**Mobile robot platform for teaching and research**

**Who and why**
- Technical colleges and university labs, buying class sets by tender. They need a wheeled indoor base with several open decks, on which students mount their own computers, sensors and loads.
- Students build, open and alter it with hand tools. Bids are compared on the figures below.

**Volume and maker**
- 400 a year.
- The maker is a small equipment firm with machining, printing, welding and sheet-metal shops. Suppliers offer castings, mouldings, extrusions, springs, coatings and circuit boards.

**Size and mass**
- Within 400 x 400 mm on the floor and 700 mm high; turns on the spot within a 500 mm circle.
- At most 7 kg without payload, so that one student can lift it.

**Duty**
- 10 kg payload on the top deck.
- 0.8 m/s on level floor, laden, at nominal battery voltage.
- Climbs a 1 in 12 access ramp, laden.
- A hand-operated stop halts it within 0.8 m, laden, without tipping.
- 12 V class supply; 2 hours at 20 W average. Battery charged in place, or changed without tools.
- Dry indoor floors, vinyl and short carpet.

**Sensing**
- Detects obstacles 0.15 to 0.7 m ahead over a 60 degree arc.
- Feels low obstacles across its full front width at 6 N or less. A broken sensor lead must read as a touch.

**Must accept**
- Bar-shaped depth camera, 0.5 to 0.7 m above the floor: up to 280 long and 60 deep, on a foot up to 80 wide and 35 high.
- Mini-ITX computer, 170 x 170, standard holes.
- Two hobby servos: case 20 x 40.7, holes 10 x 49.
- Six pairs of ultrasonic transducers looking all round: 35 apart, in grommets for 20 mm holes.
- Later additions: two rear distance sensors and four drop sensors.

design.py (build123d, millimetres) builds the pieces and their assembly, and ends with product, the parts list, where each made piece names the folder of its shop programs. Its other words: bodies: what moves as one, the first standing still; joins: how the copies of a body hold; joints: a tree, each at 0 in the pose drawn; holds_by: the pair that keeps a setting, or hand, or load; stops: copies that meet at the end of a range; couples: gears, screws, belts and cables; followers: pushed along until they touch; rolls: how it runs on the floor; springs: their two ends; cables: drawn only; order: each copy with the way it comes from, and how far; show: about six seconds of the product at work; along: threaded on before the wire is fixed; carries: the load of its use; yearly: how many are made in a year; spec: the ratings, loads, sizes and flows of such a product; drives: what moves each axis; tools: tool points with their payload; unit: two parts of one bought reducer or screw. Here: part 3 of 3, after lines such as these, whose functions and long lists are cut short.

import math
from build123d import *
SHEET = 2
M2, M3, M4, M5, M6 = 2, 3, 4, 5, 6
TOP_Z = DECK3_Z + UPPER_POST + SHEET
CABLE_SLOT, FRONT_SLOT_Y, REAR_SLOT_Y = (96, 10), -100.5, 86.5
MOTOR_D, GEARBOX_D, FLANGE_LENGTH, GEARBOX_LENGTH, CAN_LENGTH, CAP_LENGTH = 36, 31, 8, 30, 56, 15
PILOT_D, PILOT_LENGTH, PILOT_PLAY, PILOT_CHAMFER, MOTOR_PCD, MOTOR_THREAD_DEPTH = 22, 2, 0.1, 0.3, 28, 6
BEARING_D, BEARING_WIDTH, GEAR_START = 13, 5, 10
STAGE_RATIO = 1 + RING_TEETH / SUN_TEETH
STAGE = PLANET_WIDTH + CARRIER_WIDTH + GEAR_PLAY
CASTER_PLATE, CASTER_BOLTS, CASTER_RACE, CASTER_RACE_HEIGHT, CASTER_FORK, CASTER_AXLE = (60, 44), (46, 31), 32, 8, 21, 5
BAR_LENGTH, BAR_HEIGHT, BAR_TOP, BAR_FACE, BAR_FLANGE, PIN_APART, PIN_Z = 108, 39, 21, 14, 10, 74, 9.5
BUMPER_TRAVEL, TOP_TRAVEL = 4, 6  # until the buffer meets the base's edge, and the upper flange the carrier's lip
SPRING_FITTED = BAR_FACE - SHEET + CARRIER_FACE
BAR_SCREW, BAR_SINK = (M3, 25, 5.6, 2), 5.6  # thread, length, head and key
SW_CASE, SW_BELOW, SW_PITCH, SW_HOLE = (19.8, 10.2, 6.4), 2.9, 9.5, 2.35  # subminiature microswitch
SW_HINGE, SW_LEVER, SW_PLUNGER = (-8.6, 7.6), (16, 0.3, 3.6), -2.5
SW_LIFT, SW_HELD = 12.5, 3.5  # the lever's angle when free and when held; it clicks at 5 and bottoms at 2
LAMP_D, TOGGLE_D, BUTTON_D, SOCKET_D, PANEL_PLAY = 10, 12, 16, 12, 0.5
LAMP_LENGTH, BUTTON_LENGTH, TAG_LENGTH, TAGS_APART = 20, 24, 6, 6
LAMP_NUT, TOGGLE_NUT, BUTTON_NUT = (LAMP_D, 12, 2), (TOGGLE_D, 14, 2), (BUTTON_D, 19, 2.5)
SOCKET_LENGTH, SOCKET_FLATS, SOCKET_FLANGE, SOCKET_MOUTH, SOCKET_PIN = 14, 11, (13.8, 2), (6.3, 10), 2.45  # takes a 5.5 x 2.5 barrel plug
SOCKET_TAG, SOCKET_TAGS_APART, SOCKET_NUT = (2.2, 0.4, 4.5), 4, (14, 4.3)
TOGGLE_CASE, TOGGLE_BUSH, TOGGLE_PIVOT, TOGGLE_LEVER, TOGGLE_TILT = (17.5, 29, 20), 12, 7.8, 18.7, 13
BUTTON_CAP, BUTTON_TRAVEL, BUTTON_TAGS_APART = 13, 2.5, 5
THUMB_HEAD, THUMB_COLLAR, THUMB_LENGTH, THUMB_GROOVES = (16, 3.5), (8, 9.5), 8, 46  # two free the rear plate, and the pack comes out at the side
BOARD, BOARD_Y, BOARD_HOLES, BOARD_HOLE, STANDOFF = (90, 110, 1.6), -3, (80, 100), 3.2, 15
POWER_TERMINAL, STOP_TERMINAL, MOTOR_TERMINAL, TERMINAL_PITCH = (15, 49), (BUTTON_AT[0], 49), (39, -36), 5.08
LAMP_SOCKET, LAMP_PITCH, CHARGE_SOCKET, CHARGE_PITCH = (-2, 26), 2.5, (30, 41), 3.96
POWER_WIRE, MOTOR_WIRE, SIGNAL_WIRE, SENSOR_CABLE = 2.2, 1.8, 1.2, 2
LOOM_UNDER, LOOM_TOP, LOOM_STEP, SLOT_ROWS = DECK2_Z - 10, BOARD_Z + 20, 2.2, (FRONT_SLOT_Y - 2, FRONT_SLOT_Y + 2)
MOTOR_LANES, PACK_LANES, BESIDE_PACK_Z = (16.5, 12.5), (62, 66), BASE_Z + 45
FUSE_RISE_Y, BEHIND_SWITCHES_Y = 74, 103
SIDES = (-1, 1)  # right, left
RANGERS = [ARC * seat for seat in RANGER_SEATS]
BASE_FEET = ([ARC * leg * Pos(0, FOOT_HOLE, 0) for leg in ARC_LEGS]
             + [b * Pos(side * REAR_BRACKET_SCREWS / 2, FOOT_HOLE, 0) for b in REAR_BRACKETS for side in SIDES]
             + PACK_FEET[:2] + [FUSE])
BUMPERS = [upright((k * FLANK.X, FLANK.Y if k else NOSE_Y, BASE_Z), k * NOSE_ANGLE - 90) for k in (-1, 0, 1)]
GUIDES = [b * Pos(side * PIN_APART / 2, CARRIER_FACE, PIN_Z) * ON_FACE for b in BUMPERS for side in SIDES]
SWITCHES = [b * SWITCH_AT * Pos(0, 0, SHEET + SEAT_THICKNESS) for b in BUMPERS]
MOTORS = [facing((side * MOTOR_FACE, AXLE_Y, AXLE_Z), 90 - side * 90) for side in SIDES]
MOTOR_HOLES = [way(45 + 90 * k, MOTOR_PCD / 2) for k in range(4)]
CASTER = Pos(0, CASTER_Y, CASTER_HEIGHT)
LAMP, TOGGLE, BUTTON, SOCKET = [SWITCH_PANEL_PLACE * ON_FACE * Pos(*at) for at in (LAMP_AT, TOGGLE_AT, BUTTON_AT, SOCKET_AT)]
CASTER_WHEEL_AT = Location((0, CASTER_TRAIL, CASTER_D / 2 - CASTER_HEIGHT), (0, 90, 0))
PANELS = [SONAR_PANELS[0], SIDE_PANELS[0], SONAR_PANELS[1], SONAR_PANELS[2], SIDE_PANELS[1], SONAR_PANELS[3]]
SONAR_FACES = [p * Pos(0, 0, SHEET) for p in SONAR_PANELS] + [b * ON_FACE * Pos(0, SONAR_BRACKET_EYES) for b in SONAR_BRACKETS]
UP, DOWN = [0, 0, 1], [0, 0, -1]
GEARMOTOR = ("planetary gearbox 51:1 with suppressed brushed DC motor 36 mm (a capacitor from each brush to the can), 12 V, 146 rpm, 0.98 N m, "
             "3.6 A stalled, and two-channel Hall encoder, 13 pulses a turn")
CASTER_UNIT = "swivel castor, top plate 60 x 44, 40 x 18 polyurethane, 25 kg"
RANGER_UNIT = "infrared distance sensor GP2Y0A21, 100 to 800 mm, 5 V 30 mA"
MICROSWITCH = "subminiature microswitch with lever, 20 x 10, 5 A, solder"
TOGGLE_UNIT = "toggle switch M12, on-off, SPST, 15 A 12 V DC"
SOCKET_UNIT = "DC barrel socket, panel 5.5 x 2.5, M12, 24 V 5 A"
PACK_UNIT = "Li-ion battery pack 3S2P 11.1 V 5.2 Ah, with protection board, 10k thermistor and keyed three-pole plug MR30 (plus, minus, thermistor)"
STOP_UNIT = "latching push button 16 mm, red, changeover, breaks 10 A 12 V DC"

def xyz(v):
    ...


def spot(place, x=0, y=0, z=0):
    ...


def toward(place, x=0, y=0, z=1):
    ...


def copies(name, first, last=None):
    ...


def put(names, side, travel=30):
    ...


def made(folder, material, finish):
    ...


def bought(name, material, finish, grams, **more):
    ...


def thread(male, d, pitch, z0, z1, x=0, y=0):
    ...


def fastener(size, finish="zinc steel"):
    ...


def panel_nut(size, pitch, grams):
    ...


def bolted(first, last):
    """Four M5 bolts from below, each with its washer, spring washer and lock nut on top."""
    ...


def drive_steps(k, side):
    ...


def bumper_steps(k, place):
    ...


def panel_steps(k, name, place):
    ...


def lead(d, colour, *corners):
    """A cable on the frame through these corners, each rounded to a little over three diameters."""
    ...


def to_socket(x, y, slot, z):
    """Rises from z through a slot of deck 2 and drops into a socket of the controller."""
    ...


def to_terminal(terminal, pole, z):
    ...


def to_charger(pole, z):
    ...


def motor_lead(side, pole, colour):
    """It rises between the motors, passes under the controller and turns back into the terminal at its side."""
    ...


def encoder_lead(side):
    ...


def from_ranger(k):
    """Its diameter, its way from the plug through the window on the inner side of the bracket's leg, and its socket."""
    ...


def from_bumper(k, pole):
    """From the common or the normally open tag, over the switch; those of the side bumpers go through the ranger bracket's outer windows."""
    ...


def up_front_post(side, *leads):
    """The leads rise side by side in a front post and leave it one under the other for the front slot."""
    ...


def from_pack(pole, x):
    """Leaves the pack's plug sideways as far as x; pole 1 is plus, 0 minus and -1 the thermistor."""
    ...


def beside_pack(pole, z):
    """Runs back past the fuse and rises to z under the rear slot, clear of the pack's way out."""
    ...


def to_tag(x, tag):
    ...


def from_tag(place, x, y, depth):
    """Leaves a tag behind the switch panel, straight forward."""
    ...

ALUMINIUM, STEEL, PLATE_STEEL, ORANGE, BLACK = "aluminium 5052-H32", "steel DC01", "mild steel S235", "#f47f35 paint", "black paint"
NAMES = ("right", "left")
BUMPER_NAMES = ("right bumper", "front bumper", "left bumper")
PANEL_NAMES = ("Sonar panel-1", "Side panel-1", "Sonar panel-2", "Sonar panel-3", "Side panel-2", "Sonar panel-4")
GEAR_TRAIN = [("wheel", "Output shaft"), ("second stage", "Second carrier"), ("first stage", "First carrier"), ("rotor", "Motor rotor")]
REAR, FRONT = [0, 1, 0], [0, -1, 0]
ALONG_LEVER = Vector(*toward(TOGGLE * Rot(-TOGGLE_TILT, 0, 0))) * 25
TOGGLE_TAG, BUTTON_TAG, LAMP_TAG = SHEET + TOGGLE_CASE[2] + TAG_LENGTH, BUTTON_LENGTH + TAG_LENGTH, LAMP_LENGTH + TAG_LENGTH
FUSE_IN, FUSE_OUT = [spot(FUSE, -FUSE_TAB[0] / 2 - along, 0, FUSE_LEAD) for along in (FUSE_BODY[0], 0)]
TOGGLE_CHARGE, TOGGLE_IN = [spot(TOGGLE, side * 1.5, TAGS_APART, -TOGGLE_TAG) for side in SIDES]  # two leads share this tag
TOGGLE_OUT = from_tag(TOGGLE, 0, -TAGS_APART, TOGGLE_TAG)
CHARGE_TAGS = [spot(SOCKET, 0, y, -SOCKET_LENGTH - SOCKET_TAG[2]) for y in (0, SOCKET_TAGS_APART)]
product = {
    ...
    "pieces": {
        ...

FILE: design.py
        "Switch panel": made("switch_panel", ALUMINIUM, ORANGE),
        "Battery plate": made("battery_plate", ALUMINIUM, ORANGE),
        "Lower post": made("lower_post", STEEL, BLACK),
        "Upper post": made("upper_post", STEEL, BLACK),
        "Front mast post": made("front_mast_post", STEEL, BLACK),
        "Rear mast post": made("rear_mast_post", STEEL, BLACK),
        "Ring frame": made("ring_frame", STEEL, BLACK),
        "Caster bridge": made("caster_bridge", STEEL, BLACK),
        "Bumper carrier": made("bumper_carrier", STEEL, BLACK),
        "Bumper bar": made("bumper_bar", ALUMINIUM, BLACK),
        "Switch seat": made("switch_seat", PLATE_STEEL, "blackened steel"),
        "Bumper spring": made("bumper_spring", "stainless steel 304", "stainless steel"),
        "Motor bracket": made("motor_bracket", "aluminium 6061-T6", "black anodised"),
        "Hub": made("hub", "aluminium 6061-T6", "aluminium"),
        "Wheel centre": made("wheel_centre", "PA6-GF30", "black plastic"),
        "Tyre": made("tyre", "rubber NR", "black rubber"),
        "Skid": made("skid", "PA6", "black plastic"),
        "Controller": made("controller", "FR4", "black plastic"),
        # Each gearmotor weighs 270 g in all
        "Gearbox": bought(GEARMOTOR, "steel", "steel", 62, threads=[thread(False, M3, 0.5, 0, -MOTOR_THREAD_DEPTH, h.X, h.Y) for h in MOTOR_HOLES]),
        "Output bearing": bought(GEARMOTOR, "bearing steel 100Cr6", "steel", 2.5),
        "Output shaft": bought(GEARMOTOR, "steel C45", "steel", 16),
        "Second carrier": bought(GEARMOTOR, "steel", "steel", 11),
        "First carrier": bought(GEARMOTOR, "steel", "steel", 11),
        "Motor stator": bought(GEARMOTOR, "zinc steel", "zinc steel", 98),
        "Motor rotor": bought(GEARMOTOR, "steel and copper", "copper", 60),
        "Encoder": bought(GEARMOTOR, "FR4", "green plastic", 3),
        "Encoder cap": bought(GEARMOTOR, "ABS", "black plastic", 4),
        "Caster plate": bought(CASTER_UNIT, "steel", "black paint", 50),
        "Caster fork": bought(CASTER_UNIT, "steel", "black paint", 48),
        "Caster core": bought(CASTER_UNIT, "PA6", "white plastic", 12),
        "Caster tread": bought(CASTER_UNIT, "TPU", "black plastic", 13),
        "Infrared ranger": bought(RANGER_UNIT, "ABS", "black plastic", 3.3),
        "Ranger plug": bought(RANGER_UNIT, "PA6", "white plastic", 0.3),
        "Microswitch": bought(MICROSWITCH, "pbt", "black plastic", 1.3),
        "Microswitch lever": bought(MICROSWITCH, "stainless steel 301", "stainless steel", 0.15),
        "Microswitch terminals": bought(MICROSWITCH, "brass", "silver-plated", 0.28),
        "Battery": bought(PACK_UNIT, "lithium cells in PVC", "black plastic", 290),
        "Battery plug": bought(PACK_UNIT, "PA6", "yellow plastic", 2),
        "Battery pad": bought("self-adhesive foam pad 38 x 52 x 6, squeezed to 4", "foam", "black foam", 1),
        "Bumper buffer": bought("self-adhesive solid rubber strip 6 x 8, 100 long, 90 Shore A", "rubber CR", "black rubber", 6.5),
        "Slot edging": bought("grommet strip for 2 mm sheet, 203 long", "rubber EPDM", "black rubber", 2.4),
        "Fuse holder": bought("blade fuse holder with cover and 10 A fuse", "PA6", "black plastic", 8),
        "Power lamp": bought("panel indicator lamp 10 mm, LED, 12 V DC, green", "PC", "#1fbf55 plastic", 4, threads=[thread(True, LAMP_D, 0.75, 0, -LAMP_LENGTH)]),
        "Charging socket": bought(SOCKET_UNIT, "PA6-GF30", "black plastic", 2, threads=[thread(True, SOCKET_D, 1, -SOCKET_LENGTH, 0)]),
        "Charging socket contacts": bought(SOCKET_UNIT, "brass", "nickel", 0.55),
        "Socket nut": bought(SOCKET_UNIT, "brass", "nickel", 2.1, threads=[thread(False, SOCKET_D, 1, -SHEET - SOCKET_NUT[1], -SHEET)]),
        "Stop switch": bought(STOP_UNIT, "PA6", "black plastic", 8, threads=[thread(True, BUTTON_D, 1, 0, -BUTTON_LENGTH)]),
        "Stop button": bought(STOP_UNIT, "PC", "#b5121b plastic", 1.5),
        "Main switch bush": bought(TOGGLE_UNIT, "brass", "nickel plated", 8, threads=[thread(True, TOGGLE_D, 1, 0.5, TOGGLE_BUSH)]),
        "Main switch": bought(TOGGLE_UNIT, "thermoset plastic", "black plastic", 11),
        "Main switch lever": bought(TOGGLE_UNIT, "brass", "chrome", 5.5),
        "Lamp nut": panel_nut(LAMP_NUT, 0.75, 0.8),
        "Stop switch nut": panel_nut(BUTTON_NUT, 1, 2.4),
        "Main switch nut": panel_nut(TOGGLE_NUT, 1, 1.1),
        "Grommet": bought("rubber grommet for a 20 mm hole, 20 x 15, 2 mm panel", "rubber", "black rubber", 2),
        "Standoff": bought("hexagon standoff M3 x 15, female-female, 5.5 across flats, brass", "brass", "brass", 2.6,
                           threads=[thread(False, M3, 0.5, 0, STANDOFF / 2), thread(False, M3, 0.5, STANDOFF, STANDOFF / 2)]),
        **{f"{name} screw, thread lock": fastener("ISO7380 M4x8") for name in (
            "Post foot", "Post head", "Ring foot", "Ring head", "Cradle", "Panel", "Sonar bracket", "Base", "Carrier", "Switch panel")},
        **{name: fastener("ISO4032 M4") for name in ("Cradle nut", "Sonar bracket nut", "Base nut", "Switch panel nut", "Skid nut")},
        "Clinch nut": fastener("CLINCH M4"),
        "Thumb screw": bought("knurled thumb screw M4 x 8, with collar, head 16 x 9.5", "stainless steel 303", "stainless steel", 8.4, threads=[thread(True, M4, 0.7, 0, -THUMB_LENGTH)]),
        **{name: fastener("ISO7380 M3x8") for name in ("Standoff screw, thread lock", "Board screw, thread lock", "Ranger screw")},
        **{name: fastener("ISO10511 M3") for name in ("Ranger lock nut", "Bar lock nut")},
        "Bar screw": bought("countersunk screw ISO 14581 M3 x 25, head 5.6", "steel", "blackened steel", 1.3, threads=[thread(True, M3, 0.5, -SHEET, -BAR_SCREW[1])]),
        "Guide sleeve": bought("round spacer M3 x 16, plain, bore 3.2, outside 6, brass", "brass", "nickel", 2.7),
        "Stop washer": bought("penny washer M3, 3.2 x 15 x 1.25", "zinc steel", "zinc steel", 1.6),
        "Carrier washer": fastener("ISO7089 M4"),
        "Microswitch screw, thread lock": fastener("ISO4762 M2x10", "blackened steel"),
        "Motor screw, thread lock": fastener("ISO7380 M3x12"),
        "Skid screw, thread lock": fastener("ISO7380 M4x12"),
        "Set screw, thread lock": fastener("ISO4026 M4x8", "blackened steel"),
        "Wheel screw, thread lock": fastener("ISO7380 M6x12", "blackened steel"),
        "Wheel washer": bought("large washer M6, DIN 440, 6.6 x 22 x 2", "zinc steel", "zinc steel", 5.4),
        "Bolt": fastener("ISO4762 M5x16"),
        "Flat washer": fastener("ISO7089 M5"),
        "Spring washer": bought("spring lock washer M5, DIN 127 B, 5.1 x 9.2 x 1.2", "spring steel", "zinc steel", 0.4),
        "Lock nut": fastener("ISO7040 M5"),
    },
    "bodies": {
        "frame": ["Base-1"],
        **{f"{name} wheel": [f"{piece}-{k}" for piece in ("Output shaft", "Hub", "Wheel centre", "Tyre", "Wheel washer", "Wheel screw, thread lock")]
           + copies("Set screw, thread lock", 2 * k - 1, 2 * k) for k, name in enumerate(NAMES, 1)},
        **{f"{name} {part}": [f"{piece}-{k}"] for k, name in enumerate(NAMES, 1)
           for part, piece in GEAR_TRAIN[1:]},
        "caster fork": ["Caster fork-1"],
        "caster wheel": ["Caster core-1", "Caster tread-1"],
        **{name: [f"Bumper bar-{k}", f"Bumper buffer-{k}"]
           + [copy for piece in ("Guide sleeve", "Bar screw", "Stop washer", "Bar lock nut") for copy in copies(piece, 2 * k - 1, 2 * k)] for k, name in enumerate(BUMPER_NAMES, 1)},
        **{f"{name} lever": [f"Microswitch lever-{k}"] for k, name in enumerate(BUMPER_NAMES, 1)},
        "main switch": ["Main switch lever-1"],
        "stop button": ["Stop button-1"],
    },
    "joins": [*[[f"Tyre-{k}", f"Wheel centre-{k}", "overmould"] for k in (1, 2)], ["Battery pad-1", "Base-1", "glue"],
              *[[f"Bumper buffer-{k}", f"Bumper bar-{k}", "glue"] for k in (1, 2, 3)], *[[name, "Base-1", "press"] for name in copies("Clinch nut", 1, 2)]],

    "joints": [
        *[{"name": f"{name} {part}", "type": "hinge", "on": "frame", "moves": f"{name} {part}", "at": spot(motor, z=z), "axis": [1, 0, 0]}
          for name, motor in zip(NAMES, MOTORS)
          for part, z in (("wheel", -BEARING_WIDTH), ("second stage", -GEAR_START - STAGE), ("first stage", -GEAR_START - 2 * STAGE), ("rotor", -GEARBOX_LENGTH))],
        {"name": "caster swivel", "type": "hinge", "on": "frame", "moves": "caster fork", "at": spot(CASTER, z=-CASTER_RACE_HEIGHT), "axis": UP},
        {"name": "caster wheel", "type": "hinge", "on": "caster fork", "moves": "caster wheel", "at": spot(CASTER * CASTER_WHEEL_AT), "axis": [1, 0, 0]},
        # Each bar can also swing 3 degrees about either washer and tip 13 down or 17 up; the joint gives its straight stroke only
        *[{"name": name, "type": "slide", "on": "frame", "moves": name, "at": spot(place, z=PIN_Z), "axis": toward(place, 0, 1, 0), "range": [0, BUMPER_TRAVEL]}
          for name, place in zip(BUMPER_NAMES, BUMPERS)],
        *[{"name": f"{name} lever", "type": "hinge", "on": "frame", "moves": f"{name} lever", "at": spot(place, *SW_HINGE, SW_CASE[2] / 2), "axis": UP, "range": [0, SW_LIFT - SW_HELD]}
          for name, place in zip(BUMPER_NAMES, SWITCHES)],
        {"name": "main switch", "type": "hinge", "on": "frame", "moves": "main switch", "at": spot(TOGGLE, z=TOGGLE_PIVOT - SHEET), "axis": [1, 0, 0],
         "range": [0, 2 * TOGGLE_TILT], "holds_by": ["Main switch lever-1", "Main switch bush-1"]},
        {"name": "stop button", "type": "slide", "on": "frame", "moves": "stop button", "at": spot(BUTTON), "axis": FRONT,
         "range": [0, BUTTON_TRAVEL], "holds_by": ["Stop button-1", "Stop switch-1"]},
    ],
    "stops": [stop for k, name in enumerate(BUMPER_NAMES, 1) for stop in (
        {"joint": name, "at": 0, "between": [f"Stop washer-{2 * k}", f"Bumper carrier-{k}"]},
        {"joint": name, "at": BUMPER_TRAVEL, "between": [f"Bumper buffer-{k}", "Base-1"]})],
    "couples": [{"follows": f"{name} {part}", "drive": f"{name} {slower}", "ratio": round(STAGE_RATIO, 3), "between": [f"{piece}-{k}", f"{mate}-{k}"], "unit": True}
                for k, name in enumerate(NAMES, 1) for (slower, mate), (part, piece) in zip(GEAR_TRAIN, GEAR_TRAIN[1:])],
    "followers": [{"joint": f"{name} lever", "between": [f"Microswitch lever-{k}", f"Bumper bar-{k}"], "toward": 1} for k, name in enumerate(BUMPER_NAMES, 1)],
    "springs": [{"copy": f"Bumper spring-{k + 1}", "from": ["frame", spot(place)], "to": [BUMPER_NAMES[k // 2], spot(place, z=SPRING_FITTED)]} for k, place in enumerate(GUIDES)],
    # The speed holds at 12 V and falls with the pack's voltage. The drivers cut the current at 2.2 A, so the driving peak is the rated torque, not the stall's 1.7
    "drives": [{"joint": f"{name} wheel", "by": [f"Motor stator-{k}", f"Motor rotor-{k}"], "rated": 0.98, "peak": 0.98, "speed": 876, "brake": False} for k, name in enumerate(NAMES, 1)],
    "rolls": {"along": FRONT, "wheels": [["right wheel", "Tyre-1"], ["left wheel", "Tyre-2"], ["caster wheel", "Caster tread-1"]]},
    # The stop button brakes gently enough to keep the caster down with all 10 kg on the top deck's middle; the controller holds all other braking to 1 m/s2, whatever the owner's program asks
    "tools": [{"on": "Top deck-1", "at": [0, 0, TOP_Z], "payload_kg": 10}],
    "carries": [{"on": ["Top deck-1"], "newtons": 98}],
    # Rails
    #   Pack, 11.1 V (9 to 12.6), 7.8 A at most: pack, 10 A fuse, main switch, terminal J1; 1 mm2 leads
    #   Motor rail, 11.1 V, 4.4 A: terminal J2 and the stop button, which changes it over from the pack to a 4.7 ohm braking resistor; 1 mm2 leads
    #   Logic, 5 V, 0.5 A of 1 A: converter U4, by a diode from the pack's rail ahead of the stop button, or from the adaptor
    #   Outlet for a computer or camera, 11.1 V, 3 A: its own resettable fuse and terminal, empty
    #   Charge, 12.6 V, 2 A: 19 V adaptor, charging socket, socket J6, 3 A fuse, blocking diodes, charger U5, 3 A fuse, the main switch's live tag; 0.75 mm2 leads.
    #     The socket is dead without the adaptor, and the pack's thermistor stops the charge outside 0 to 40 C
    # Loads and inputs
    #   Right and left motor, held to 2.2 A: drivers U2 and U3, which coast at rest and at a reset; terminals J3 and J4, two leads of 0.75 mm2 to each motor's tags; no brakes
    #   Right and left encoder, 5 V 10 mA: interrupt inputs of U1, sockets J7 and J8, a four-core cable each
    #   Five infrared rangers, 5 V 30 mA: analogue inputs of U1, sockets J9 to J13, a three-core cable each
    #   Three bumper switches, shut at rest, so that a broken lead reads as a bump: pulled-up inputs of U1, sockets J14 to J16, two leads of 0.2 mm2 each
    #   Stop button: terminal J2; U1 reads the motor rail to know of it.  Power lamp, 12 V 15 mA: socket J17, of another kind and with a 50 mA fuse, two leads of 0.2 mm2
    #   Empty, for the owner's fittings: two rear rangers, four drop sensors, the sonars' RS-485 bus, I2C, and four servos with a supply terminal of their own
    "cables": [
        lead(POWER_WIRE, "red", *from_pack(1, FUSE_IN[0]), FUSE_IN),
        lead(POWER_WIRE, "red", FUSE_OUT, (FUSE_OUT[0], FUSE_RISE_Y, FUSE_OUT[2]), (FUSE_OUT[0], FUSE_RISE_Y, TOGGLE_IN[2]), *to_tag(FUSE_OUT[0], TOGGLE_IN)),
        lead(POWER_WIRE, "red", *TOGGLE_OUT, *to_terminal(POWER_TERMINAL, -0.5, TOGGLE_OUT[0][2])),
        lead(POWER_WIRE, "black", *beside_pack(0, BESIDE_PACK_Z), *to_terminal(POWER_TERMINAL, 0.5, BESIDE_PACK_Z)),
        *[lead(POWER_WIRE, "red", spot(BUTTON, pole * BUTTON_TAGS_APART, 0, -BUTTON_TAG), *to_terminal(STOP_TERMINAL, pole, spot(BUTTON)[2])) for pole in (-1, 0, 1)],
        *[lead(SIGNAL_WIRE, colour, *from_tag(LAMP, side * TAGS_APART / 2, 0, LAMP_TAG), *to_socket(LAMP_SOCKET[0] + side * LAMP_PITCH / 2, LAMP_SOCKET[1], REAR_SLOT_Y, spot(LAMP)[2]))
          for side, colour in zip(SIDES, ("red", "black"))],
        lead(MOTOR_WIRE, "red", TOGGLE_CHARGE, (TOGGLE_CHARGE[0], BEHIND_SWITCHES_Y - 5, TOGGLE_CHARGE[2]), *to_charger(0, TOGGLE_CHARGE[2])),
        *[lead(MOTOR_WIRE, colour, *to_tag(to_charger(pole, 0)[0][0], tag)[::-1], *to_charger(pole, tag[2])) for pole, colour, tag in zip((1, 2), ("red", "black"), CHARGE_TAGS)],
        lead(MOTOR_WIRE, "white", *beside_pack(-1, BESIDE_PACK_Z + 2 * LOOM_STEP), *to_charger(3, BESIDE_PACK_Z + 2 * LOOM_STEP)),
        *[motor_lead(side, pole, colour) for side in SIDES for pole, colour in enumerate(("red", "black"))],
        *[encoder_lead(side) for side in SIDES],
        *up_front_post(-1, from_ranger(-2), from_ranger(-1), *[from_bumper(k, pole) for k in (-1, 0) for pole in (1, 0)]),
        *up_front_post(1, from_ranger(2), from_ranger(0), from_ranger(1), from_bumper(1, 1), from_bumper(1, 0)),
    ],
    "order": [
        {"put": ["Base-1"]}, put(copies("Clinch nut", 1, 2), DOWN),
        put(copies("Skid", 1, 2), DOWN), put(copies("Skid screw, thread lock", 1, 2), DOWN), put(copies("Skid nut", 1, 2), UP),
        *[step for k, place in enumerate(BUMPERS, 1) for step in bumper_steps(k, place)],
        {"group": "caster", "steps": [{"put": ["Caster bridge-1"]}, put(["Caster plate-1", "Caster fork-1", "Caster core-1", "Caster tread-1"], DOWN, 60), *bolted(1, 4)]},
        put(["@caster"], UP, 60), *bolted(5, 8),
        put(copies("Motor bracket", 1, 2), UP), *bolted(9, 16),
        put(["Battery pad-1"], UP), put(["Battery-1", "Battery plug-1"], UP, 60), put(copies("Battery plate", 1, 2), UP, 80), put(copies("Thumb screw", 1, 2), UP),
        put(copies("Rear ranger bracket", 1, 2), UP), put(["Front ranger bracket-1"], UP), put(["Fuse holder-1"], UP),
        put(copies("Base screw, thread lock", 1, len(BASE_FEET)), DOWN), put(copies("Base nut", 1, len(BASE_FEET)), UP, 60),
        *drive_steps(1, -1), *drive_steps(2, 1),
        *[step for k, place in enumerate(RANGERS, 1) for step in (
            put([f"Infrared ranger-{k}", f"Ranger plug-{k}"], toward(place), 50), put(copies("Ranger screw", 2 * k - 1, 2 * k), toward(place), 50),
            put(copies("Ranger lock nut", 2 * k - 1, 2 * k), toward(place, z=-1), 8))],
        put(copies("Lower post", 1, 4), UP, 60), put(copies("Post foot screw, thread lock", 1, 4), DOWN),
        {"group": "switch panel", "steps": [
            {"put": ["Switch panel-1"]}, put(["Power lamp-1"], REAR, 40), put(["Lamp nut-1"], FRONT, 40),
            put(["Charging socket-1", "Charging socket contacts-1"], REAR, 40), put(["Socket nut-1"], FRONT, 40),
            put(["Stop switch-1", "Stop button-1"], REAR, 40), put(["Stop switch nut-1"], FRONT, 40),
            {"put": ["Main switch-1", "Main switch bush-1", "Main switch lever-1"], "path": [[0, -TOGGLE_BUSH - 1, 0], xyz(-ALONG_LEVER)]},
            {"put": ["Main switch nut-1"], "path": [[0, TOGGLE_BUSH - 1, 0], xyz(ALONG_LEVER)]}]},
        {"group": "second deck", "steps": [
            {"put": ["Second deck-1"]}, put(copies("Slot edging", 1, 2), UP), put(copies("Standoff", 1, 4), UP), put(copies("Standoff screw, thread lock", 1, 4), DOWN),
            put(["Controller-1"], UP), put(copies("Board screw, thread lock", 1, 4), UP),
            put(copies("Sonar bracket", 1, 2), UP), put(copies("Sonar bracket screw, thread lock", 1, 4), DOWN), put(copies("Sonar bracket nut", 1, 4), UP),
            put(["@switch panel"], DOWN), put(copies("Switch panel screw, thread lock", 1, 2), UP), put(copies("Switch panel nut", 1, 2), DOWN, 8),
            put(copies("Ring frame", 1, 2), UP, 60), put(copies("Ring foot screw, thread lock", 1, 6), DOWN),
            *[step for k, (name, place) in enumerate(zip(PANEL_NAMES, PANELS), 1) for step in panel_steps(k, name, place)],
            *[put(copies("Grommet", 2 * k - 1, 2 * k), toward(place)) for k, place in enumerate(SONAR_FACES, 1)]]},
        put(["@second deck"], UP, 100), put(copies("Post head screw, thread lock", 1, 4), UP, 120),
        {"group": "third deck", "steps": [
            {"put": ["Third deck-1"]}, put(copies("Upper post", 1, 4), UP, 60), put(copies("Rear mast post", 1, 2), UP, 60), put(copies("Post foot screw, thread lock", 5, 10), DOWN)]},
        put(["@third deck"], UP), put(copies("Ring head screw, thread lock", 1, 6), UP),
        {"group": "top deck", "steps": [{"put": ["Top deck-1"]}, put(copies("Front mast post", 1, 2), UP, 60), put(copies("Post foot screw, thread lock", 11, 12), DOWN)]},
        put(["@top deck"], UP, 220), put(copies("Post head screw, thread lock", 5, 8), UP),
        {"group": "mast head", "steps": [
            {"put": ["Mast plate-1"]}, put(["Cradle-1"], UP), put(copies("Cradle screw, thread lock", 1, 4), UP), put(copies("Cradle nut", 1, 4), DOWN)]},
        put(["@mast head"], UP), put(copies("Post head screw, thread lock", 9, 12), UP),
    ],
    "show": [
        {"move": {"main switch": 2 * TOGGLE_TILT}, "seconds": 0.5},
        {"move": {"roll": 450}, "seconds": 1.8},
        {"move": {name: BUMPER_TRAVEL for name in BUMPER_NAMES}, "seconds": 0.4},
        {"move": {"roll": 50, "caster swivel": 180, **{name: 0 for name in BUMPER_NAMES}}, "seconds": 1.7},
        {"move": {"roll": 300, "caster swivel": 360}, "seconds": 1.4},
        {"move": {"stop button": BUTTON_TRAVEL}, "seconds": 0.4},
    ],
    "spec": {"size": [330, 330, 650], "grams": 6000, "volts": 12, "watts": 20, "run_hours": 2},
}
